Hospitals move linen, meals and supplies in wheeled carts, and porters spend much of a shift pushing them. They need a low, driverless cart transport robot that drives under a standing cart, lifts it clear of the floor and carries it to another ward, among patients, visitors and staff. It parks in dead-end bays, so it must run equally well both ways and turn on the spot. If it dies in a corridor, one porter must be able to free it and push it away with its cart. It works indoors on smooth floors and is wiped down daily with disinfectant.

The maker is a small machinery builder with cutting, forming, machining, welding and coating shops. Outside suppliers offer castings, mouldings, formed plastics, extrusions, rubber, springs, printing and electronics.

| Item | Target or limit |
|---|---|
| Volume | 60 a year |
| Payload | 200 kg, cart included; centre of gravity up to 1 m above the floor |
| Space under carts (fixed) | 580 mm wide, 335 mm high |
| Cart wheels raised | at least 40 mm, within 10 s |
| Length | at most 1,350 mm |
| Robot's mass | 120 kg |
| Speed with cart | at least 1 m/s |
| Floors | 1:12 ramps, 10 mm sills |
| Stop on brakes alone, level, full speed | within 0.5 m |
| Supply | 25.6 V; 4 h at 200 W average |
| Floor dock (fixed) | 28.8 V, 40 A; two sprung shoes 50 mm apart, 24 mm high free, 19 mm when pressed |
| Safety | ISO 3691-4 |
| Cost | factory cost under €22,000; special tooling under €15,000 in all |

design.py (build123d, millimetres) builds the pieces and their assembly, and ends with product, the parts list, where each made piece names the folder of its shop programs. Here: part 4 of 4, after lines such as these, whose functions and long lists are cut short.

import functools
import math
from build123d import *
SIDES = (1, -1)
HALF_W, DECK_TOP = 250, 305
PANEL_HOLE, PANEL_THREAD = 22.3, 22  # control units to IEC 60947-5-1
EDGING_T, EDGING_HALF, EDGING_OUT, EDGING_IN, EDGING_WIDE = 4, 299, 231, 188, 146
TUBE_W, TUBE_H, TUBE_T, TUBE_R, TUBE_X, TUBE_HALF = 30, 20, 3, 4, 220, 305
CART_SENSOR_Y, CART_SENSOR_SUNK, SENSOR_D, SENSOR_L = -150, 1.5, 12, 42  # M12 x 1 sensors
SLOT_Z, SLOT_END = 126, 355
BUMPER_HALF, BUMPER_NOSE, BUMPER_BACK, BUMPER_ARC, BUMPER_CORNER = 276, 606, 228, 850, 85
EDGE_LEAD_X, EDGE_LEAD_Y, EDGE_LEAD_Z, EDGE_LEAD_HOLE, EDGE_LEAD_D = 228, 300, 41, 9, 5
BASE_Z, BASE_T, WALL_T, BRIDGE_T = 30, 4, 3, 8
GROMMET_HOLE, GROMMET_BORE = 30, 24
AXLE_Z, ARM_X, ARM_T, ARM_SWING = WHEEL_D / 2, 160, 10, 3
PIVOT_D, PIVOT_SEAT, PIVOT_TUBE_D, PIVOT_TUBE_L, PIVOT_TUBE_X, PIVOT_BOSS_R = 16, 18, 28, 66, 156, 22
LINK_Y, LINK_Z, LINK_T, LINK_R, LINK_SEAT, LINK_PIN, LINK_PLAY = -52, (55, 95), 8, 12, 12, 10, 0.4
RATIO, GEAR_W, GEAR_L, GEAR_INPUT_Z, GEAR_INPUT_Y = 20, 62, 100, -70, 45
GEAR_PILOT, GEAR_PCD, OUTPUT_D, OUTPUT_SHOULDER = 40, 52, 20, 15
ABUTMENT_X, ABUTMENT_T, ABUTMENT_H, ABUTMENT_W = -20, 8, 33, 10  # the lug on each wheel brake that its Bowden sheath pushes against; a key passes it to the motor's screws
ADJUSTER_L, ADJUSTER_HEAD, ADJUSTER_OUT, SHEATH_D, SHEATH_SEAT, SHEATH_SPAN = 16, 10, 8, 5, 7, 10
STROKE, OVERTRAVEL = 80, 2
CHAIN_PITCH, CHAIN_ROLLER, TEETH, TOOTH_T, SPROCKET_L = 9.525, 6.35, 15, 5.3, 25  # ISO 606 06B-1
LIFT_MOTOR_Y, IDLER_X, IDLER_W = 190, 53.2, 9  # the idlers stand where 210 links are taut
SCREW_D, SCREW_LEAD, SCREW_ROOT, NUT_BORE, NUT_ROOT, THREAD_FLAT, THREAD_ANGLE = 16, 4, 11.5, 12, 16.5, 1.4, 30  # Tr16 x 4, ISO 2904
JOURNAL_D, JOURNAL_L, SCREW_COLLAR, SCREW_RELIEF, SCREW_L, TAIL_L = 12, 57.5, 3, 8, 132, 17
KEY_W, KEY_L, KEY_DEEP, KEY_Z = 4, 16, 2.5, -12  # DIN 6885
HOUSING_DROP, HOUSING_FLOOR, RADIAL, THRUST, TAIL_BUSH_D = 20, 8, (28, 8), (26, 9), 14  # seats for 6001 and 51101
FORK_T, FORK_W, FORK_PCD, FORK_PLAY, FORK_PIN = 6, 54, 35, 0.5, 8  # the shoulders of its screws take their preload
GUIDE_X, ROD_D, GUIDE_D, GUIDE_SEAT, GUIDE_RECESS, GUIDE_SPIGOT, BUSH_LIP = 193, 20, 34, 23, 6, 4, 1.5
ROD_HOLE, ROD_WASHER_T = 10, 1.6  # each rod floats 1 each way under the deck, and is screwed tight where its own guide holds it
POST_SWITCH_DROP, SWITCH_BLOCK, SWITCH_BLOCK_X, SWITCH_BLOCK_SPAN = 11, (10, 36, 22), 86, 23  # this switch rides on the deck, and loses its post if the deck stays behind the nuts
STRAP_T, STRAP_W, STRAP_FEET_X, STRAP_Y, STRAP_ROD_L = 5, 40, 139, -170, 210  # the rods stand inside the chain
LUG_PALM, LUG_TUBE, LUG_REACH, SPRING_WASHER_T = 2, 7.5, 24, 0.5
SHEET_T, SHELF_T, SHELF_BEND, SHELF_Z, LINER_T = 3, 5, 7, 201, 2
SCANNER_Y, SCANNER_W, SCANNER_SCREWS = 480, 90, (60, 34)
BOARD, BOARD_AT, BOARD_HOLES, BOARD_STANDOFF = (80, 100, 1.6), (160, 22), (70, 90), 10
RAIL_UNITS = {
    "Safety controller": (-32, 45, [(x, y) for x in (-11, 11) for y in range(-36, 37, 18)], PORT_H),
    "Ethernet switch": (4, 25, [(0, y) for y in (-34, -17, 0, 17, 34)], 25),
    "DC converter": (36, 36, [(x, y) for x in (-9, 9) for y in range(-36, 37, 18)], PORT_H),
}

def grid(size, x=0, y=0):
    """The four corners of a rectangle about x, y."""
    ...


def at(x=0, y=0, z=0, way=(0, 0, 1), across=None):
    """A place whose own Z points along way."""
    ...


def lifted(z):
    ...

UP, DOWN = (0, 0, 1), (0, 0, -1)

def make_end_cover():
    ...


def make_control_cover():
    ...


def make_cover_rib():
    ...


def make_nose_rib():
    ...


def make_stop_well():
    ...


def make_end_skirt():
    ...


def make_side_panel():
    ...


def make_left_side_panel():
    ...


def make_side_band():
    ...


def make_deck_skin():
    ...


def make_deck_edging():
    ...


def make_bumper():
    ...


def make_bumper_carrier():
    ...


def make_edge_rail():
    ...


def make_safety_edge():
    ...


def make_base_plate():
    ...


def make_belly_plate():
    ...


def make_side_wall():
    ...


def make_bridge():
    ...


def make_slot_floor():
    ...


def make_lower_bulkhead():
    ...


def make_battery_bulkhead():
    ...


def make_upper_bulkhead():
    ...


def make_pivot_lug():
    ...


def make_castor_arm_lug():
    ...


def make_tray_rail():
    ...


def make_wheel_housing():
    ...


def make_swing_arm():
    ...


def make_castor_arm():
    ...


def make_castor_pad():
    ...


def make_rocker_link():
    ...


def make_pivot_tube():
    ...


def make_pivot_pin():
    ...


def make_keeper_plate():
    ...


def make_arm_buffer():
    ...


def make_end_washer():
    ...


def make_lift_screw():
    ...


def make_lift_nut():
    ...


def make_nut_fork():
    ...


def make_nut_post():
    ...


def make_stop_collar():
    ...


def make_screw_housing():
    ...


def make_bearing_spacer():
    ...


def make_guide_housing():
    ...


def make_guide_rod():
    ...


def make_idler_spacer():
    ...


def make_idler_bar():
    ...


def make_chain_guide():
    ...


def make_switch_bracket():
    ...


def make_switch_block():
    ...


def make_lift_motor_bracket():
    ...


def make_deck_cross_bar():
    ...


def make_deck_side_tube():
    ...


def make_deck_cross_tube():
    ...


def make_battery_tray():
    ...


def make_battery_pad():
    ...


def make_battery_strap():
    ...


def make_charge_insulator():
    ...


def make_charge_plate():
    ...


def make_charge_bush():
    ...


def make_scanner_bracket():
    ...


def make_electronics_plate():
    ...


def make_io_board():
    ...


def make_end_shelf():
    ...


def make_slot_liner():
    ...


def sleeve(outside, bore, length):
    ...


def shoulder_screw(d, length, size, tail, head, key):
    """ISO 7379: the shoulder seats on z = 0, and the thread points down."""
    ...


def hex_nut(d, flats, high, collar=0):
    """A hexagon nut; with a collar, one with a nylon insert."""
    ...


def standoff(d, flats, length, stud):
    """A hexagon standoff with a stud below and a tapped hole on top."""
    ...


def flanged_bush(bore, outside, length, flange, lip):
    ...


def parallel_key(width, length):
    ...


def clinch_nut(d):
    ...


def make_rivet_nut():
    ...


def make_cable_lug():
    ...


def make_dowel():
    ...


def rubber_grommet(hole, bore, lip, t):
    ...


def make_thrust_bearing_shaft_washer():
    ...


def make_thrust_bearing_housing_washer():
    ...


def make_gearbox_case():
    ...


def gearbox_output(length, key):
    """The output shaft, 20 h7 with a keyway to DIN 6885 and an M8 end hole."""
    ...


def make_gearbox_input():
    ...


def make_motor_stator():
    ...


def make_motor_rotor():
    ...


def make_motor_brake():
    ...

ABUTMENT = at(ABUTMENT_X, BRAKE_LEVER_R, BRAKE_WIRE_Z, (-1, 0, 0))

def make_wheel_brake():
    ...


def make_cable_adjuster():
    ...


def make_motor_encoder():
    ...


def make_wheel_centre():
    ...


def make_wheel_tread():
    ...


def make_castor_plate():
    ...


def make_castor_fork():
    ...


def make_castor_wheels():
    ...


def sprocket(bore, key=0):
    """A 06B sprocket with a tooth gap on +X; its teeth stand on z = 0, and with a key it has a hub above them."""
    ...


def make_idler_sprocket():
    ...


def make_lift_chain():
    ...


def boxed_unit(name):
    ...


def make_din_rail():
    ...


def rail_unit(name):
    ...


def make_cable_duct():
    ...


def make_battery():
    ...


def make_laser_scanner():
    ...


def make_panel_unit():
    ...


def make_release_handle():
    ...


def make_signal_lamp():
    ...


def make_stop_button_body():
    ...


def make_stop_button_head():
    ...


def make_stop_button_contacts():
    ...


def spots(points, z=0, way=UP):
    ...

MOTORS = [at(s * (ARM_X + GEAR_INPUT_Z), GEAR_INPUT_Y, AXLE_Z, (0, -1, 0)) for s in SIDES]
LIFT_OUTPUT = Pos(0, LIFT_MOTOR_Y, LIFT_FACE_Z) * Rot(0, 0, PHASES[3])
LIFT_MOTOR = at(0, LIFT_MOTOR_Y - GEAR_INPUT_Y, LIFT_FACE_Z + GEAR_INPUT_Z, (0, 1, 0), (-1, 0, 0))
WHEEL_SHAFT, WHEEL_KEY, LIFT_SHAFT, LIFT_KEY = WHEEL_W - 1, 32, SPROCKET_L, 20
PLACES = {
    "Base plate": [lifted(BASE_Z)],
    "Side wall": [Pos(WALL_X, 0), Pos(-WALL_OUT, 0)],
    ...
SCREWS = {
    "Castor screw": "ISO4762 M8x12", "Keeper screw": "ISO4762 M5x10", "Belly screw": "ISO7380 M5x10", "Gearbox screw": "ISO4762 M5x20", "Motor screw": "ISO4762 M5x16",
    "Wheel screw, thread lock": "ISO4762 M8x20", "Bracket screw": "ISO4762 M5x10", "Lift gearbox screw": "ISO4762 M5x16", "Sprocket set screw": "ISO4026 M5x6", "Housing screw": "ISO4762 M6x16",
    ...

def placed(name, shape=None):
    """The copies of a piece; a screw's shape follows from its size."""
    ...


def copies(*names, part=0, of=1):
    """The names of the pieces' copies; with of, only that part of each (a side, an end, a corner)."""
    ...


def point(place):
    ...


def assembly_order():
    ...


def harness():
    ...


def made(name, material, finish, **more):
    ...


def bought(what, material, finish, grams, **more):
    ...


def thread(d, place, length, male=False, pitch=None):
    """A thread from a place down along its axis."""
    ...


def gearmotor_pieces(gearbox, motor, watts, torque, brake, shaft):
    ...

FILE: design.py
def piece_list():
    steel, stainless, bar, sheet, black = "mild steel S235", "stainless steel 304", "aluminium 6061-T6", "aluminium 5052-H32", "black paint"
    castor, wheel = "twin-wheel swivel castor 80, polyurethane, sealed race, plate 100 x 80, 98 high, 150 kg", "drive wheel 160 x 50, polyurethane on cast iron, bore 20 H7 with keyway"
    thrust, idler, stop = "single-direction axial ball bearing 51101, 12 x 26 x 9", "idler sprocket 06B, 15 teeth, with sealed ball bearing, bore 10", "emergency stop button 22 mm, 40 mm head, twist release, 2 NC"
    bush, grommet = ("filled pa6 with solid lubricant", "dark grey plastic"), bought("rubber grommet for a 30 mm hole, 30 x 24, 3 mm panel", "rubber", "black rubber", 4, flexible=True)
    barrel, sensor = [thread(PANEL_THREAD, at(), 28, True, 1.5)], [thread(SENSOR_D, lifted(SENSOR_L), SENSOR_L, True, 1)]
    ring_nut = bought("panel nut M22 x 1.5", "PA6", "grey plastic", 3, threads=[thread(PANEL_THREAD, lifted(6), 6, pitch=1.5)])
    sensor_nut = bought("sensor lock nut M12 x 1", "brass", "nickel", 4, threads=[thread(SENSOR_D, lifted(4), 4, pitch=1)])
    pieces = {name: {"bought": size} for name, size in SCREWS.items()}
    for name, finish in (("Cover screw", "white paint"), ("Deck screw, thread lock", "stainless steel"), ("Skirt screw", "stainless steel"), ("Terminal screw", "stainless steel")):
        pieces[name]["finish"] = finish
    for entry in (
        *[made(name, steel, black) for name in ("Base plate", "Side wall", "Lower bulkhead", "Battery bulkhead", "Bridge", "Upper bulkhead", "Pivot lug", "Castor arm lug", "Tray rail", "Wheel housing", "Side panel", "Left side panel")],
        *[made(name, steel, "zinc steel") for name in ("Swing arm", "Castor arm", "Castor pad", "Pivot tube", "Rocker link", "Keeper plate", "Lift motor bracket", "Nut post", "Idler bar", "Switch bracket",
                                                       "Switch block", "Battery tray", "Battery strap")],
        *[made(name, steel, "dark grey paint") for name in ("Deck cross bar", "Deck side tube", "Deck cross tube")],
        *[made(name, bar, "aluminium") for name in ("Screw housing", "Guide housing", "Scanner bracket")],
        *[made(name, "free-cutting steel 11SMnPb30", "zinc steel") for name in ("Bearing spacer", "Idler spacer", "Stop collar")],
        *[made(name, steel, "zinc steel", folder="end_washer") for name in ("Wheel washer", "Stop washer")],
        *[made(name, "rubber NR", "black rubber", folder="arm_buffer") for name in ("Droop buffer", "Bump buffer")],
        *[made(name, "rubber EPDM", "black rubber") for name in ("Deck edging", "Battery pad")],
        *[made(name, "acetal (POM)", "black plastic") for name in ("Charge insulator", "Chain guide", "Nut fork")],
        *[made(name, sheet, black) for name in ("End shelf", "Slot liner", "Slot floor", "Bumper carrier", "Belly plate")],
        *[made(name, stainless, "stainless steel") for name in ("Deck skin", "End skirt")],
        *[made(name, "ABS", "#f4f5f7 plastic") for name in ("End cover", "Control cover", "Cover rib", "Nose rib")],
        made("Side band", sheet, "#f4f5f7 paint"), made("Bumper", "foam", "black rubber"), made("Edge rail", "aluminium 6063-T6", black),
        made("Pivot pin", "steel C45", "ground steel"), made("Lift screw", "steel C45", "bright steel"), made("Guide rod", "hardened shaft steel", "ground steel"), made("Lift nut", "phosphor bronze", "bronze"),
        made("Electronics plate", sheet, "aluminium"), made("Charge plate", "copper", "nickel"), made("Charge bush", "brass C360", "nickel"),
        made("Stop well", "PA12", "#a8241c plastic"), made("IO board", "FR4", "green plastic"),
    ):
        pieces |= entry
    pieces["Deck side tube"]["threads"] = [thread(SENSOR_D, Pos(0, s * CART_SENSOR_Y, z), TUBE_T, pitch=1) for s in SIDES for z in (TUBE_H / 2, TUBE_T - TUBE_H / 2)]
    pieces["Switch block"]["threads"] = [thread(SENSOR_D, at(SWITCH_BLOCK[0] / 2, 0, -POST_SWITCH_DROP, (1, 0, 0)), SWITCH_BLOCK[0], pitch=1)]
    pieces |= gearmotor_pieces("Gearbox", "Motor", 400, 1.27, "1.3 N m, hand release lever, Bowden abutment", WHEEL_SHAFT)
    pieces["Motor brake"]["threads"] = [thread(5, ABUTMENT, ABUTMENT_T)]
    return pieces | gearmotor_pieces("Lift gearbox", "Lift motor", 200, 0.64, "1 N m", LIFT_SHAFT) | {
        "Castor plate": bought(castor, "steel", "zinc steel", 400), "Castor fork": bought(castor, "steel", "zinc steel", 550), "Castor wheels": bought(castor, "polyurethane", "grey plastic", 450),
        "Wheel centre": bought(wheel, "cast iron", "grey paint", 2100), "Wheel tread": bought(wheel, "polyurethane", "#b9803a plastic", 330),
        "Wheel key": bought("round-ended key 6 x 6 x 32 to DIN 6885", "steel C45", "bright steel", 9),
        "Drive sprocket key": bought("round-ended key 6 x 6 x 20 to DIN 6885", "steel C45", "bright steel", 5),
        "Screw key": bought("round-ended key 4 x 4 x 16 to DIN 6885", "steel C45", "bright steel", 2),
        "Pivot bush": bought("flanged plain bush 16 x 18 x 17, flange 24, plastic", *bush, 1.6),
        "Link bush": bought("flanged plain bush 10 x 12 x 9, flange 18, plastic", *bush, 0.7),
        "Link screw, thread lock": bought("shoulder screw 10 x 10, M8, ISO 7379, 12.9", "alloy steel 12.9", "blackened steel", 20.4, threads=[thread(8, lifted(-2.8), 10.2, True)]),
        "Fork screw, nylon patch": bought("shoulder screw 8 x 6, M6, head to ISO 7379, 12.9", "alloy steel 12.9", "blackened steel", 10, threads=[thread(6, lifted(-2.25), 8.75, True)]),
        "Brake release handle": bought("latching quarter-turn release handle 22 mm with seats for two Bowden cables, with switch, 2 NC", "zinc", "black paint", 140, threads=barrel),
        "Cable adjuster": bought("Bowden cable adjuster M5 x 16", "brass", "nickel", 6, threads=[thread(5, at(), ADJUSTER_L, True)]), "Adjuster nut": {"bought": "ISO4032 M5"},
        "Tail bush": bought("flanged plain bush 12 x 14 x 9, flange 20, plastic", *bush, 0.8),
        "Guide bush": bought("flanged plain bush 20 x 23 x 21.5, flange 30, plastic", *bush, 3.8),
        **{f"Thrust bearing {part}": bought(thrust, "bearing steel 100Cr6", "ground steel", grams) for part, grams in (("housing washer", 13.6), ("shaft washer", 8.4))},
        "Radial bearing inner ring": {"bought": "BEARING 6001"}, "Radial bearing outer ring": {"bought": "BEARING 6001"},
        "Screw sprocket": bought("sprocket 06B-1, 15 teeth, bore 12 with keyway", "steel C45", "blackened steel", 170),
        "Drive sprocket": bought("sprocket 06B-1, 15 teeth, bore 20 with keyway and set screw", "steel C45", "blackened steel", 135, threads=[thread(5, at(0, 17, SPROCKET_L - 8, (0, 1, 0)), 7)]),
        "Idler sprocket": bought(idler, "steel C45", "blackened steel", 55), "Idler inner ring": bought(idler, "bearing steel 100Cr6", "ground steel", 10),
        "Lift chain": bought("roller chain 06B-1, simplex, 210 pitches, lube-free with sintered bushes", "steel", "grey steel", 820),
        "Rod washer": {"bought": "ISO7089 M8"}, "Tail washer": {"bought": "ISO7089 M10"}, "Tail nut": {"bought": "ISO7040 M10"}, "Terminal washer": {"bought": "DIN137 M6"}, "Scanner dowel": {"bought": "ISO2338 4x12"},
        "Strap rod, thread lock": {"bought": f"ROD M5x{STRAP_ROD_L}"}, "Strap nut": {"bought": "ISO7040 M5"},
        "Shelf post": bought("hexagon standoff M6 x 75, male-female, 10 across flats, steel", "steel", "zinc steel", 48, threads=[thread(6, at(), 8, True), thread(6, lifted(SHELF_Z - SLOT_Z), 14)]),
        "Board standoff": bought("hexagon standoff M3 x 10, male-female, brass", "brass", "brass", 2, threads=[thread(3, at(), 5, True), thread(3, lifted(BOARD_STANDOFF), 7)]),
        **{name: {"bought": "CLINCH M5"} for name in ("Base nut", "Wall nut", "Rail nut", "Bracket nut")}, "Plate nut": {"bought": "CLINCH M4"},
        "Rivet nut": bought("countersunk blind rivet nut M5 for a 3 mm wall", "steel", "zinc steel", 1.6, threads=[thread(5, lifted(-6), 5.5)]),
        "Cable lug": bought("tubular cable lug 16 mm2, M6", "copper", "tin", 5), "Service lug": bought("tubular cable lug 6 mm2, M6", "copper", "tin", 4),
        "Plate grommet": grommet, "Bulkhead grommet": grommet, "Shelf grommet": bought("rubber grommet for a 30 mm hole, 30 x 24, 5 mm panel", "rubber", "black rubber", 4, flexible=True),
        "Wall grommet": bought("rubber grommet for a 9 mm hole, 9 x 4.5, 3 mm panel", "rubber", "black rubber", 0.4, flexible=True),
        "Bridge grommet": bought("push-in rubber cable sleeve for a 9 mm hole, 9 x 4.5 x 11", "rubber", "black rubber", 0.6, flexible=True),
        "Battery": bought("lithium iron phosphate battery 25.6 V 40 Ah with BMS protection, thermistor, remote-switched isolator, CAN and folding handle", "ABS", "#2a4f8f plastic", 12000),
        "Fuse holder": bought("fuse holder with 80 A main fuse and 10 A control fuse", "PA6", "black plastic", 90),
        "Contactor": bought("DC contactor 24 V coil, 100 A, with mirror contact", "PA6", "dark grey plastic", 220),
        "Precharge relay": bought("precharge relay 24 V coil with 22 ohm 25 W resistor", "PA6", "dark grey plastic", 70),
        "Diode module": bought("diode OR module 24 V, two inputs of 10 A, fused, with a fused sense outlet", "PA6", "grey plastic", 60),
        "Brake relay": bought("safety relay 24 V, force-guided, three redundant NO paths of 6 A and a feedback contact", "PA6", "yellow plastic", 110),
        "Power block": bought("two-pole distribution block 125 A with three 40 A fused outlets", "PA6", "grey plastic", 160),
        "Servo drive": bought("brushless servo drive 24 V, 25 A rated, 50 A peak, with logic supply input, brake output, CANopen and safe torque off", "aluminium", "#3a3d42 paint", 350),
        "Safety controller": bought("safety controller 24 V 4 W with speed monitoring on two encoder inputs, for 35 mm rail", "PC", "yellow plastic", 280),
        "Ethernet switch": bought("Ethernet switch 24 V 2 W, for 35 mm rail", "PC", "grey plastic", 150),
        "DC converter": bought("DC converter 18-36 V to 24 V, 6 A, for 35 mm rail", "aluminium", "aluminium", 380),
        "DIN rail": bought("mounting rail 35 x 7.5, EN 60715, 112 long", "steel", "zinc steel", 38),
        "Cable duct": bought("slotted cable duct 25 x 45, 470 long", "PVC", "grey plastic", 100),
        "Junction box": bought("sensor and actuator junction box, 14 ports, 24 V", "PA6", "dark grey plastic", 170),
        "Computer": bought("fanless computer 24 V 20 W with CAN", "aluminium", "#3a3d42 paint", 750),
        "Wireless client": bought("wireless client 2.4 and 5 GHz with two built-in antennas, 24 V 4 W", "ABS", "light grey plastic", 130),
        "Tag reader": bought("RFID tag reader 24 V 2 W", "ABS", "yellow plastic", 200),
        "Laser scanner": bought("safety laser scanner 24 V 4 W, protective field up to 3 m, Ethernet, paired safety outputs", "aluminium", "black plastic", 670, threads=[thread(5, place, 11) for place in spots(grid(SCANNER_SCREWS), 0, DOWN)]),
        "Safety edge": bought("safety switching edge 23 x 22, hollow, T-foot for a 20 x 7 C-rail, 4 mm to switch, 12 mm overtravel, with end resistor and caps", "rubber EPDM", "black rubber", 340),
        "Cart sensor": bought("photoelectric sensor M12 x 1, 24 V, diffuse with background suppression, range 1 to 80 mm", "PBT-GF30", "black plastic", 15, threads=sensor), "Cart sensor nut": sensor_nut,
        **{name: bought("inductive safety limit switch M12 x 1, 24 V, flush, 4 mm range on all metals", "brass", "nickel", 25, threads=sensor) for name in ("Lift switch", "Deck switch", "Post switch")},
        **{name: sensor_nut for name in ("Lift switch nut", "Deck switch nut", "Post switch nut")},
        "Signal lamp": bought("flexible LED signal strip 10 x 6, 24 V 2.4 W, amber behind smoked silicone", "silicone", "black rubber", 20),
        "Speaker": bought("panel speaker 22 mm with voice and tone generator, 24 V 1 W", "ABS", "black plastic", 18, threads=barrel),
        "Reset button": bought("flush push button 22 mm, 1 NO", "PA6", "black plastic", 20, threads=barrel),
        "Key switch": bought("key switch 22 mm, 2 NO", "PA6", "black plastic", 30, threads=barrel),
        "Service socket": bought("charging socket 22 mm, 2 poles of 16 A and a pilot loop that the plug bridges, with fuse and cap", "PA6", "black plastic", 25, threads=barrel),
        **{name: ring_nut for name in ("Panel nut", "Speaker nut", "Handle nut")},
        "Emergency stop button body": bought(stop, "PA6", "black plastic", 14, threads=[thread(PANEL_THREAD, at(), 13, True, 1.5)]),
        "Emergency stop button head": bought(stop, "PA6", "#c8162c plastic", 14),
        "Emergency stop button nut": ring_nut,
        "Emergency stop button contacts": bought(stop, "PA6", "grey plastic", 28),
    }


def joined(a, b, how):
    """Each copy of a with its copy of b."""
    many, few = copies(a), copies(b)
    return [[name, few[k * len(few) // len(many)], how] for k, name in enumerate(many)]


def hinge(name, on, at_, axis, **more):
    return {"name": name, "type": "hinge", "on": on, "moves": name, "at": list(at_), "axis": list(axis), **more}


if __name__ == "__main__":
    stator, rotor, encoder, lug = make_motor_stator(), make_motor_rotor(), make_motor_encoder(), make_cable_lug()
    gearbox, pinion, buffer, end_washer, grommet, panel_unit = make_gearbox_case(), make_gearbox_input(), make_arm_buffer(), make_end_washer(), rubber_grommet(GROMMET_HOLE, GROMMET_BORE, 37, SHEET_T), make_panel_unit()
    washer, lock_nut, ring_nut, sensor_nut = sleeve(20, 10.5, 2), hex_nut(10, 16, 8.4, 3), sleeve(29, PANEL_THREAD, 6), hex_nut(SENSOR_D, 17, 4)
    sensor = Solid.make_cylinder(SENSOR_D / 2, SENSOR_L)
    assembly = Compound(children=[
        *placed("Base plate", make_base_plate()),  # Base plate
        *placed("Side wall", make_side_wall()),  # Side wall
        *placed("Base nut", clinch_nut(5)),  # Base nut
        *placed("Wall nut", clinch_nut(5)),  # Wall nut
        *placed("Wall grommet", rubber_grommet(EDGE_LEAD_HOLE, 4.5, 13, WALL_T)),  # Wall grommet
        *placed("Bridge grommet", flanged_bush(4.5, EDGE_LEAD_HOLE, BRIDGE_T + 3, 13, 2)),  # Bridge grommet
        *placed("Rail nut", clinch_nut(5)),  # Rail nut
        *placed("Lower bulkhead", make_lower_bulkhead()),  # Lower bulkhead
        *placed("Battery bulkhead", make_battery_bulkhead()),  # Battery bulkhead
        *placed("Bridge", make_bridge()),  # Bridge
        *placed("Upper bulkhead", make_upper_bulkhead()),  # Upper bulkhead
        *placed("Pivot lug", make_pivot_lug()),  # Pivot lug
        *placed("Castor arm lug", make_castor_arm_lug()),  # Castor arm lug
        *placed("Tray rail", make_tray_rail()),  # Tray rail
        *placed("Wheel housing", make_wheel_housing()),  # Wheel housing
        *placed("Chain guide", make_chain_guide()),  # Chain guide
        *placed("Chain guide screw"),  # Chain guide screw
        *placed("Belly plate", make_belly_plate()),  # Belly plate
        *placed("Belly screw"),  # Belly screw
        *placed("Castor plate", make_castor_plate()),  # Castor plate
        *placed("Castor fork", make_castor_fork()),  # Castor fork
        *placed("Castor wheels", make_castor_wheels()),  # Castor wheels
        *placed("Castor screw"),  # Castor screw
        *placed("Swing arm", make_swing_arm()),  # Swing arm
        *placed("Castor arm", make_castor_arm()),  # Castor arm
        *placed("Castor pad", make_castor_pad()),  # Castor pad
        *placed("Pivot tube", make_pivot_tube()),  # Pivot tube
        *placed("Rocker link", make_rocker_link()),  # Rocker link
        *placed("Link bush", flanged_bush(LINK_PIN, LINK_SEAT, LINK_T + 1, 18, 1)),  # Link bush
        *placed("Link screw, thread lock", shoulder_screw(LINK_PIN, 10, 8, 13, (16, 7), 5)),  # Link screw, thread lock
        *placed("Pivot bush", flanged_bush(PIVOT_D, PIVOT_SEAT, 17, 24, 1)),  # Pivot bush
        *placed("Pivot pin", make_pivot_pin()),  # Pivot pin
        *placed("Keeper plate", make_keeper_plate()),  # Keeper plate
        *placed("Keeper screw"),  # Keeper screw
        *placed("Droop buffer", buffer),  # Droop buffer
        *placed("Bump buffer", buffer),  # Bump buffer
        *placed("Brake release handle", make_release_handle()),  # Brake release handle
        *placed("Handle nut", ring_nut),  # Handle nut
        *placed("Gearbox case", gearbox),  # Gearbox case
        *placed("Gearbox output", gearbox_output(WHEEL_SHAFT, WHEEL_KEY)),  # Gearbox output
        *placed("Gearbox input", pinion),  # Gearbox input
        *placed("Gearbox screw"),  # Gearbox screw
        *placed("Motor stator", stator),  # Motor stator
        *placed("Motor rotor", rotor),  # Motor rotor
        *placed("Motor brake", make_wheel_brake()),  # Motor brake
        *placed("Motor encoder", encoder),  # Motor encoder
        *placed("Cable adjuster", make_cable_adjuster()),  # Cable adjuster
        *placed("Adjuster nut", hex_nut(5, 8, 4.7)),  # Adjuster nut
        *placed("Motor screw"),  # Motor screw
        *placed("Wheel key", parallel_key(6, WHEEL_KEY)),  # Wheel key
        *placed("Wheel centre", make_wheel_centre()),  # Wheel centre
        *placed("Wheel tread", make_wheel_tread()),  # Wheel tread
        *placed("Wheel washer", end_washer),  # Wheel washer
        *placed("Wheel screw, thread lock"),  # Wheel screw, thread lock
        *placed("Lift motor bracket", make_lift_motor_bracket()),  # Lift motor bracket
        *placed("Bracket nut", clinch_nut(5)),  # Bracket nut
        *placed("Bracket screw"),  # Bracket screw
        *placed("Lift gearbox case", gearbox),  # Lift gearbox case
        *placed("Lift gearbox output", gearbox_output(LIFT_SHAFT, LIFT_KEY)),  # Lift gearbox output
        *placed("Lift gearbox input", pinion),  # Lift gearbox input
        *placed("Lift gearbox screw"),  # Lift gearbox screw
        *placed("Lift motor stator", stator),  # Lift motor stator
        *placed("Lift motor rotor", rotor),  # Lift motor rotor
        *placed("Lift motor brake", make_motor_brake()),  # Lift motor brake
        *placed("Lift motor encoder", encoder),  # Lift motor encoder
        *placed("Drive sprocket key", parallel_key(6, LIFT_KEY)),  # Drive sprocket key
        *placed("Drive sprocket", sprocket(OUTPUT_D, 6)),  # Drive sprocket
        *placed("Sprocket set screw"),  # Sprocket set screw
        *placed("Screw housing", make_screw_housing()),  # Screw housing
        *placed("Housing screw"),  # Housing screw
        *placed("Tail bush", flanged_bush(JOURNAL_D, TAIL_BUSH_D, 9, 20, 1)),  # Tail bush
        *placed("Thrust bearing housing washer", make_thrust_bearing_housing_washer()),  # Thrust bearing housing washer
        *placed("Thrust bearing shaft washer", make_thrust_bearing_shaft_washer()),  # Thrust bearing shaft washer
        *placed("Bearing spacer", make_bearing_spacer()),  # Bearing spacer
        *placed("Radial bearing inner ring", sleeve(17.1, JOURNAL_D, RADIAL[1])),  # Radial bearing inner ring
        *placed("Radial bearing outer ring", sleeve(RADIAL[0], 17.5, RADIAL[1])),  # Radial bearing outer ring
        *placed("Screw sprocket", sprocket(JOURNAL_D, KEY_W)),  # Screw sprocket
        *placed("Screw key", parallel_key(KEY_W, KEY_L)),  # Screw key
        *placed("Lift screw", make_lift_screw()),  # Lift screw
        *placed("Stop collar", make_stop_collar()),  # Stop collar
        *placed("Tail washer", washer),  # Tail washer
        *placed("Tail nut", lock_nut),  # Tail nut
        *placed("Lift nut", make_lift_nut()),  # Lift nut
        *placed("Nut post", make_nut_post()),  # Nut post
        *placed("Nut fork", make_nut_fork()),  # Nut fork
        *placed("Fork screw, nylon patch", shoulder_screw(FORK_PIN, FORK_T, 6, 11, (13, 5.5), 4)),  # Fork screw, nylon patch
        *placed("Idler spacer", make_idler_spacer()),  # Idler spacer
        *placed("Idler inner ring", sleeve(17, 10, IDLER_W)),  # Idler inner ring
        *placed("Idler sprocket", make_idler_sprocket()),  # Idler sprocket
        *placed("Idler bolt"),  # Idler bolt
        *placed("Idler bar", make_idler_bar()),  # Idler bar
        *placed("Lift chain", make_lift_chain()),  # Lift chain
        *placed("Guide housing", make_guide_housing()),  # Guide housing
        *placed("Guide bush", flanged_bush(ROD_D, GUIDE_SEAT, 21.5, 30, BUSH_LIP)),  # Guide bush
        *placed("Guide rod", make_guide_rod()),  # Guide rod
        *placed("Rod washer", sleeve(16, 8.4, ROD_WASHER_T)),  # Rod washer
        *placed("Rod screw"),  # Rod screw
        *placed("Stop washer", end_washer),  # Stop washer
        *placed("Stop screw"),  # Stop screw
        *placed("Deck cross bar", make_deck_cross_bar()),  # Deck cross bar
        *placed("Deck side tube", make_deck_side_tube()),  # Deck side tube
        *placed("Deck cross tube", make_deck_cross_tube()),  # Deck cross tube
        *placed("Cart sensor", sensor),  # Cart sensor
        *placed("Cart sensor nut", sensor_nut),  # Cart sensor nut
        *placed("Rivet nut", make_rivet_nut()),  # Rivet nut
        *placed("Deck skin", make_deck_skin()),  # Deck skin
        *placed("Deck edging", make_deck_edging()),  # Deck edging
        *placed("Deck screw, thread lock"),  # Deck screw, thread lock
        *placed("Switch bracket", make_switch_bracket()),  # Switch bracket
        *placed("Switch bracket screw"),  # Switch bracket screw
        *placed("Lift switch", sensor),  # Lift switch
        *placed("Lift switch nut", sensor_nut),  # Lift switch nut
        *placed("Deck switch", sensor),  # Deck switch
        *placed("Deck switch nut", sensor_nut),  # Deck switch nut
        *placed("Switch block", make_switch_block()),  # Switch block
        *placed("Switch block screw"),  # Switch block screw
        *placed("Post switch", sensor),  # Post switch
        *placed("Post switch nut", sensor_nut),  # Post switch nut
        *placed("Battery tray", make_battery_tray()),  # Battery tray
        *placed("Battery tray screw"),  # Battery tray screw
        *placed("Battery pad", make_battery_pad()),  # Battery pad
        *placed("Battery", make_battery()),  # Battery
        *placed("Battery strap", make_battery_strap()),  # Battery strap
        *placed("Strap rod, thread lock", Solid.make_cylinder(5 / 2, STRAP_ROD_L, Plane.XY.offset(-STRAP_ROD_L))),  # Strap rod, thread lock
        *placed("Strap nut", hex_nut(5, 8, 4.7, 1.5)),  # Strap nut
        *placed("Charge insulator", make_charge_insulator()),  # Charge insulator
        *placed("Insulator screw"),  # Insulator screw
        *placed("Charge plate", make_charge_plate()),  # Charge plate
        *placed("Charge bush", make_charge_bush()),  # Charge bush
        *placed("Cable lug", lug),  # Cable lug
        *placed("Service lug", lug),  # Service lug
        *placed("Terminal washer", sleeve(12, 6.4, SPRING_WASHER_T)),  # Terminal washer
        *placed("Terminal screw"),  # Terminal screw
        *placed("Scanner bracket", make_scanner_bracket()),  # Scanner bracket
        *placed("Scanner dowel", make_dowel()),  # Scanner dowel
        *placed("Laser scanner", make_laser_scanner()),  # Laser scanner
        *placed("Scanner screw"),  # Scanner screw
        *placed("Scanner bracket screw"),  # Scanner bracket screw
        *placed("Electronics plate", make_electronics_plate()),  # Electronics plate
        *placed("Plate nut", clinch_nut(4)),  # Plate nut
        *placed("Cable duct", make_cable_duct()),  # Cable duct
        *placed("Plate screw"),  # Plate screw
        *placed("Servo drive", boxed_unit("Servo drive")),  # Servo drive
        *placed("Fuse holder", boxed_unit("Fuse holder")),  # Fuse holder
        *placed("Contactor", boxed_unit("Contactor")),  # Contactor
        *placed("Precharge relay", boxed_unit("Precharge relay")),  # Precharge relay
        *placed("Diode module", boxed_unit("Diode module")),  # Diode module
        *placed("Brake relay", boxed_unit("Brake relay")),  # Brake relay
        *placed("Power block", boxed_unit("Power block")),  # Power block
        *placed("Unit screw, thread lock"),  # Unit screw, thread lock
        *placed("DIN rail", make_din_rail()),  # DIN rail
        *placed("Rail screw"),  # Rail screw
        *placed("Safety controller", rail_unit("Safety controller")),  # Safety controller
        *placed("Ethernet switch", rail_unit("Ethernet switch")),  # Ethernet switch
        *placed("DC converter", rail_unit("DC converter")),  # DC converter
        *placed("Board standoff", standoff(3, 5.5, BOARD_STANDOFF, 5)),  # Board standoff
        *placed("IO board", make_io_board()),  # IO board
        *placed("Board screw"),  # Board screw
        *placed("Plate grommet", grommet),  # Plate grommet
        *placed("Bulkhead grommet", grommet),  # Bulkhead grommet
        *placed("Shelf grommet", rubber_grommet(GROMMET_HOLE, GROMMET_BORE, 37, SHELF_T)),  # Shelf grommet
        *placed("Shelf post", standoff(6, 10, SHELF_Z - SLOT_Z, 8)),  # Shelf post
        *placed("End shelf", make_end_shelf()),  # End shelf
        *placed("Slot liner", make_slot_liner()),  # Slot liner
        *placed("Shelf screw"),  # Shelf screw
        *placed("Slot floor", make_slot_floor()),  # Slot floor
        *placed("Signal lamp", make_signal_lamp()),  # Signal lamp
        *placed("Speaker", panel_unit),  # Speaker
        *placed("Speaker nut", ring_nut),  # Speaker nut
        *placed("Reset button", panel_unit),  # Reset button
        *placed("Key switch", panel_unit),  # Key switch
        *placed("Service socket", panel_unit),  # Service socket
        *placed("Panel nut", ring_nut),  # Panel nut
        *placed("Junction box", boxed_unit("Junction box")),  # Junction box
        *placed("Junction box screw"),  # Junction box screw
        *placed("Computer", boxed_unit("Computer")),  # Computer
        *placed("Computer screw"),  # Computer screw
        *placed("Tag reader", boxed_unit("Tag reader")),  # Tag reader
        *placed("Wireless client", boxed_unit("Wireless client")),  # Wireless client
        *placed("Radio screw"),  # Radio screw
        *placed("End skirt", make_end_skirt()),  # End skirt
        *placed("Skirt screw"),  # Skirt screw
        *placed("Side panel", make_side_panel()),  # Side panel
        *placed("Left side panel", make_left_side_panel()),  # Left side panel
        *placed("Side band", make_side_band()),  # Side band
        *placed("Panel screw"),  # Panel screw
        *placed("Bumper carrier", make_bumper_carrier()),  # Bumper carrier
        *placed("Bumper", make_bumper()),  # Bumper
        *placed("Edge rail", make_edge_rail()),  # Edge rail
        *placed("Safety edge", make_safety_edge()),  # Safety edge
        *placed("Bumper screw"),  # Bumper screw
        *placed("End cover", make_end_cover()),  # End cover
        *placed("Control cover", make_control_cover()),  # Control cover
        *placed("Cover rib", make_cover_rib()),  # Cover rib
        *placed("Nose rib", make_nose_rib()),  # Nose rib
        *placed("Cover screw"),  # Cover screw
        *placed("Stop well", make_stop_well()),  # Stop well
        *placed("Emergency stop button body", make_stop_button_body()),  # Emergency stop button body
        *placed("Emergency stop button head", make_stop_button_head()),  # Emergency stop button head
        *placed("Emergency stop button nut", ring_nut),  # Emergency stop button nut
        *placed("Emergency stop button contacts", make_stop_button_contacts()),  # Emergency stop button contacts
    ])

    HANDS, CORNERS = ("right", "left"), range(4)
    ARMS, COVERS = [f"{hand} {arm}" for hand in HANDS for arm in ("arm", "castor arm")], copies("Control cover", "End cover")
    ARM_COPIES, BULKHEADS = [f"{name}-{k}" for k in (1, 2) for name in ("Swing arm", "Castor arm")], copies("Lower bulkhead", "Battery bulkhead")
    ON_ARMS = [[ARM_COPIES[k], *copies("Pivot tube", "Pivot bush", "Castor pad", "Castor plate", "Castor screw", "Link screw, thread lock", part=k, of=4)] for k in CORNERS]
    product = {
        "name": "Hospital cart transport robot",
        "yearly": 60,
        "pieces": piece_list(),
        "bodies": {
            "frame": ["Base plate-1"],
            "deck": copies("Deck cross bar", "Deck side tube", "Deck cross tube", "Deck skin", "Deck edging", "Deck screw, thread lock", "Lift nut", "Nut post", "Nut fork", "Fork screw, nylon patch",
                           "Guide rod", "Rod washer", "Rod screw", "Stop washer", "Stop screw", "Rivet nut", "Cart sensor", "Cart sensor nut", "Switch block", "Switch block screw", "Post switch", "Post switch nut"),
            **{f"{hand} arm": ON_ARMS[2 * k] + copies("Droop buffer", "Bump buffer", "Gearbox case", "Gearbox screw", "Motor stator", "Motor brake", "Motor encoder", "Cable adjuster", "Adjuster nut", part=k, of=2)
               + copies("Motor screw", part=k, of=3) for k, hand in enumerate(HANDS)},
            **{f"{hand} castor arm": ON_ARMS[2 * k + 1] for k, hand in enumerate(HANDS)},
            **{f"{hand} link": copies("Rocker link", "Link bush", part=k, of=2) for k, hand in enumerate(HANDS)},
            **{f"{hand} wheel": copies("Gearbox output", "Wheel key", "Wheel centre", "Wheel tread", "Wheel washer", "Wheel screw, thread lock", part=k, of=2) for k, hand in enumerate(HANDS)},
            **{f"{hand} rotor": copies("Motor rotor", "Gearbox input", part=k, of=2) for k, hand in enumerate(HANDS)},
            **{f"screw {k + 1}": copies("Lift screw", "Stop collar", "Screw key", "Screw sprocket", "Bearing spacer", "Radial bearing inner ring", "Thrust bearing shaft washer", "Tail washer", "Tail nut", part=k, of=4) for k in CORNERS},
            "lift sprocket": copies("Lift gearbox output", "Drive sprocket key", "Drive sprocket", "Sprocket set screw"),
            "lift rotor": copies("Lift motor rotor", "Lift gearbox input"),
            **{f"idler {k}": [f"Idler sprocket-{k}"] for k in (1, 2)},
            **{f"castor swivel {k + 1}": [f"Castor fork-{k + 1}"] for k in CORNERS},
            **{f"castor wheel {k + 1}": [f"Castor wheels-{k + 1}"] for k in CORNERS},
        },
        "joins": [
            # MAG fillet welds, stitched on the long seams
            *[join for name in ("Side wall", "Lower bulkhead", "Battery bulkhead", "Pivot lug", "Castor arm lug") for join in joined(name, "Base plate", "weld")],
            *[[a, b, "weld"] for a in copies("Lower bulkhead", "Battery bulkhead", "Bridge", "Upper bulkhead") for b in copies("Side wall")],
            *[[a, b, "weld"] for name, b in zip(("Pivot lug", "Castor arm lug"), BULKHEADS) for a in copies(name)],
            *joined("Wheel housing", "Side wall", "weld"), *joined("Wheel housing", "Tray rail", "weld"),
            *[[a, b, "weld"] for a, b in zip(BULKHEADS, copies("Bridge"))], *joined("Upper bulkhead", "Bridge", "weld"), *joined("Tray rail", "Side wall", "weld"),
            *[[a, b, "weld"] for name in ("Pivot tube", "Castor pad") for a, b in zip(copies(name), ARM_COPIES)],
            *[[a, b, "weld"] for a in copies("Deck cross bar", "Deck cross tube") for b in copies("Deck side tube")], *[[a, b, "weld"] for a, b in zip(copies("Deck cross tube"), copies("Deck cross bar"))],
            *joined("Slot liner", "End shelf", "weld"), *joined("Edge rail", "Bumper carrier", "weld"),  # TIG, stitched
            # Clinch nuts are pressed in until the sheet flows into their groove; rivet nuts are upset behind the wall
            *joined("Base nut", "Base plate", "press"), *joined("Wall nut", "Side wall", "press"), *joined("Rail nut", "Tray rail", "press"),
            *joined("Bracket nut", "Lift motor bracket", "press"), *joined("Plate nut", "Electronics plate", "press"),
            *joined("Rivet nut", "Deck side tube", "crimp"),
            # Bushes and dowels are sold oversize for H7 holes, and are drawn as fitted
            *joined("Pivot bush", "Pivot tube", "press"), *joined("Link bush", "Rocker link", "press"), *joined("Tail bush", "Screw housing", "press"), *joined("Guide bush", "Guide housing", "press"),
            *joined("Bridge grommet", "Bridge", "press"), *joined("Scanner dowel", "Scanner bracket", "press"), *joined("Radial bearing outer ring", "Screw housing", "press"),
            *joined("Thrust bearing housing washer", "Screw housing", "rests"),  # the deck's weight holds it on its floor
            *joined("Nut post", "Lift nut", "rests"), *[[f"Deck cross bar-{k % 2 + 1}", post, "rests"] for k, post in enumerate(copies("Nut post"))],
            *[join for name in RAIL_UNITS for join in joined(name, "DIN rail", "snap")], *joined("Safety edge", "Edge rail", "snap"),
            *joined("Stop collar", "Lift screw", "glue"),  # retaining compound; the sprocket takes its load
            # Elastic adhesive or foam tape
            *joined("Deck edging", "Deck skin", "glue"), *[[a, b, "glue"] for a, b in zip(copies("Side band"), copies("Side panel", "Left side panel"))],
            *joined("Bumper", "Bumper carrier", "glue"), *joined("Slot floor", "Bridge", "glue"), *joined("Signal lamp", "Slot floor", "glue"),
            *joined("Bump buffer", "Swing arm", "glue"), *joined("Droop buffer", "Swing arm", "glue"), *joined("Battery pad", "Battery tray", "glue"),
            *[[a, b, "glue"] for name in ("Stop well", "Cover rib", "Nose rib") for a, b in zip(copies(name), COVERS)],
        ],
        "joints": [
            *[hinge(f"{hand} arm", "frame", point(place), (1, 0, 0), range=[-ARM_SWING, ARM_SWING], holds_by="load") for hand, place in zip(HANDS, PLACES["Pivot tube"][::2])],
            *[hinge(f"{hand} castor arm", "frame", point(place), (1, 0, 0)) for hand, place in zip(HANDS, PLACES["Pivot tube"][1::2])],
            *[hinge(f"{hand} link", f"{hand} arm", point(place), (1, 0, 0)) for hand, place in zip(HANDS, PLACES["Link bush"][::2])],
            *[hinge(f"{hand} wheel", f"{hand} arm", point(place), (1, 0, 0)) for hand, place in zip(HANDS, PLACES["Wheel centre"])],
            *[hinge(f"{hand} rotor", f"{hand} arm", point(place), (0, 1, 0)) for hand, place in zip(HANDS, MOTORS)],
            {"name": "lift", "type": "slide", "on": "frame", "moves": "deck", "at": [0, 0, DECK_TOP], "axis": [0, 0, 1], "range": [-OVERTRAVEL, STROKE + OVERTRAVEL]},
            *[hinge(f"screw {k + 1}", "frame", point(place), UP) for k, place in enumerate(PLACES["Lift screw"])],
            hinge("lift sprocket", "frame", point(LIFT_OUTPUT), UP),
            hinge("lift rotor", "frame", point(LIFT_MOTOR), (0, 1, 0)),
            *[hinge(f"idler {k + 1}", "frame", point(place), UP) for k, place in enumerate(PLACES["Idler sprocket"])],
            *[hinge(f"castor swivel {k + 1}", ARMS[k], point(place), UP) for k, place in enumerate(PLACES["Castor fork"])],
            *[hinge(f"castor wheel {k + 1}", f"castor swivel {k + 1}", point(place), (1, 0, 0)) for k, place in enumerate(PLACES["Castor wheels"])],
        ],
        "loops": [{"between": [f"{hand} link", f"{hand} castor arm"], "at": point(place), "axis": [1, 0, 0]} for hand, place in zip(HANDS, PLACES["Link bush"][1::2])],
        "stops": [
            *[{"joint": f"{hand} arm", "at": ARM_SWING, "between": [f"Droop buffer-{k + 1}", "Bridge-1"]} for k, hand in enumerate(HANDS)],
            *[{"joint": f"{hand} arm", "at": -ARM_SWING, "between": [f"Bump buffer-{k + 1}", f"Wheel housing-{k + 1}"]} for k, hand in enumerate(HANDS)],
            {"joint": "lift", "at": -OVERTRAVEL, "between": ["Lift nut-1", "Stop collar-1"]},
            {"joint": "lift", "at": STROKE + OVERTRAVEL, "between": ["Stop washer-1", "Guide bush-2"]},
        ],
        "couples": [
            *[{"follows": f"{hand} rotor", "drive": f"{hand} wheel", "ratio": s * RATIO, "between": [f"Gearbox input-{k + 1}", f"Gearbox output-{k + 1}"], "unit": True} for k, (hand, s) in enumerate(zip(HANDS, SIDES))],
            *[{"follows": f"screw {k + 1}", "drive": "lift", "ratio": -360 / SCREW_LEAD, "between": [f"Lift screw-{k + 1}", f"Lift nut-{k + 1}"]} for k in CORNERS],
            # The motor's sprocket runs on the back of the chain, which turns it the other way; the chain doesn't cross itself
            {"follows": "lift sprocket", "drive": "screw 1", "ratio": -1, "between": ["Drive sprocket-1", "Screw sprocket-1"], "belt": "Lift chain-1", "crossed": True},
            *[{"follows": f"screw {k}", "drive": "screw 1", "ratio": 1, "between": [f"Screw sprocket-{k}", "Screw sprocket-1"], "belt": "Lift chain-1"} for k in (2, 3, 4)],
            *[{"follows": f"idler {k}", "drive": "screw 1", "ratio": 1, "between": [f"Idler sprocket-{k}", "Screw sprocket-1"], "belt": "Lift chain-1"} for k in (1, 2)],
            {"follows": "lift rotor", "drive": "lift sprocket", "ratio": RATIO, "between": ["Lift gearbox input-1", "Lift gearbox output-1"], "unit": True},
        ],
        "rolls": {"along": [0, -1, 0], "wheels": [*[[f"{hand} wheel", f"Wheel tread-{k + 1}"] for k, hand in enumerate(HANDS)], *[[f"castor wheel {k + 1}", f"Castor wheels-{k + 1}"] for k in CORNERS]]},
        # The wheels' ratings are the motors' through a gearbox of 90%. The lift's are its drive's current limits; its motor could give twice that.
        # With a cart raised the controller keeps to 1.5 m/s2 lengthwise and 1 m/s2 in bends; a man-high cart of 200 kg tilts it at 2.8 either way, and the brakes alone give 2.2.
        # They leave all wheels on the floor with carts of any mass whose centre is up to 1 m high and 50 off the middle.
        "drives": [
            *[{"joint": f"{hand} wheel", "by": [f"Motor stator-{k + 1}", f"Motor rotor-{k + 1}"], "rated": 22, "peak": 45, "speed": 860, "brake": True} for k, hand in enumerate(HANDS)],
            {"joint": "lift", "by": ["Lift motor stator-1", "Lift motor rotor-1"], "rated": 3200, "peak": 5000, "speed": 10, "brake": True},
        ],
        "tools": [{"on": "Deck skin-1", "at": [0, 0, DECK_TOP], "payload_kg": 200}],
        "carries": [{"on": copies("Deck edging"), "newtons": 1962}],

        # Traction rail, 25.6 V, 16 mm2: battery > 80 A fuse > main contactor > power block; the key switch works the battery's own isolator.
        #   The precharge relay fills the drives' DC links before the contactor closes.
        #   From the block, a red and a black lead of 6 mm2 behind a 40 A fuse go to each of the three servo drives (25 A, 50 A peak).
        #   Each drive feeds its motor (orange), reads its encoder (green), and feeds its brake (black, 0.4 A) through a path of the brake relay.
        # Charge rail, 28.8 V, 40 A, 16 mm2: floor dock or service socket > copper plates > charge contactor > 80 A fuse; the return goes to the power block.
        #   The I/O board measures the plates' voltage on a fused lead, and reads the contactor's mirror contact and the socket's pilot. It closes the contactor only when
        #   a charger's voltage is there. Live plates or a closed contactor forbid driving; with the coil off they mean a welded contactor, and the battery's isolator opens.
        # Control rail, 24 V, 6 A: battery (10 A fuse) or charge plates > diode module > DC converter, so that dock or socket wake a flat robot, charge it and lower its deck.
        #   It feeds safety controller, Ethernet switch, computer, I/O board, the logic and brake supply of each drive, and by the trunks each end's junction box.
        # Stop circuit (yellow), to the safety controller: stop buttons, safety edges, scanners, reset button, the socket's pilot and the lift's four switches by the junction boxes;
        #   the second lead of each wheel encoder and the release handle's switch directly. From wheel speeds and deck height it picks the scanners' fields,
        #   and it holds the robot to 0.1 m/s while they are cut down. The deck counts as down only on the deck switch, which sees the deck itself; the lift switches end the nuts' travel,
        #   and the post switch stops them once a caught deck is 11 behind. A plug in the service socket keeps the wheels' torque off.
        #   A scanner brings a braked stop on the motors, then safe torque off, and the brake relay cuts all three brakes' coils whatever the drives do; the contactor stays closed.
        #   A stop button or the release handle does the same and then drops the main contactor; a safety edge drops all at once.
        #   Relay and main contactor report back in their coils' leads. Drive logic and encoders stay alive throughout.
        # The release handle opens both wheel brakes by Bowden cables (black), each seated in the handle and in an adjuster on its brake, with no current, and the robot can be pushed with its cart.
        # I/O board: lamps and speakers by the trunks, the charge contactor's coil; it reads the lift switches and the cart sensors.
        # CAN (violet) links drives, battery, I/O board, tag reader and computer, and carries the safe torque off pairs to the drives;
        #   Ethernet (blue) links scanners, computer and wireless client.
        # Cables with several cores hold both leads of what they feed. They are drawn as one line each, without their plugs and ties
        "cables": harness(),
        "order": assembly_order(),
        "show": [{"move": {"roll": 500}, "seconds": 1.5}, {"move": {"lift": STROKE}, "seconds": 2}, {"move": {"roll": 1300}, "seconds": 2}, {"move": {"lift": 0}, "seconds": 1.5}],
        "spec": {
            "grams": 120000,
            "size": [2 * BUMPER_NOSE, 2 * BUMPER_HALF, DECK_TOP + EDGING_T], "volts": 25.6, "watts": 200, "run_hours": 4,
        },
    }
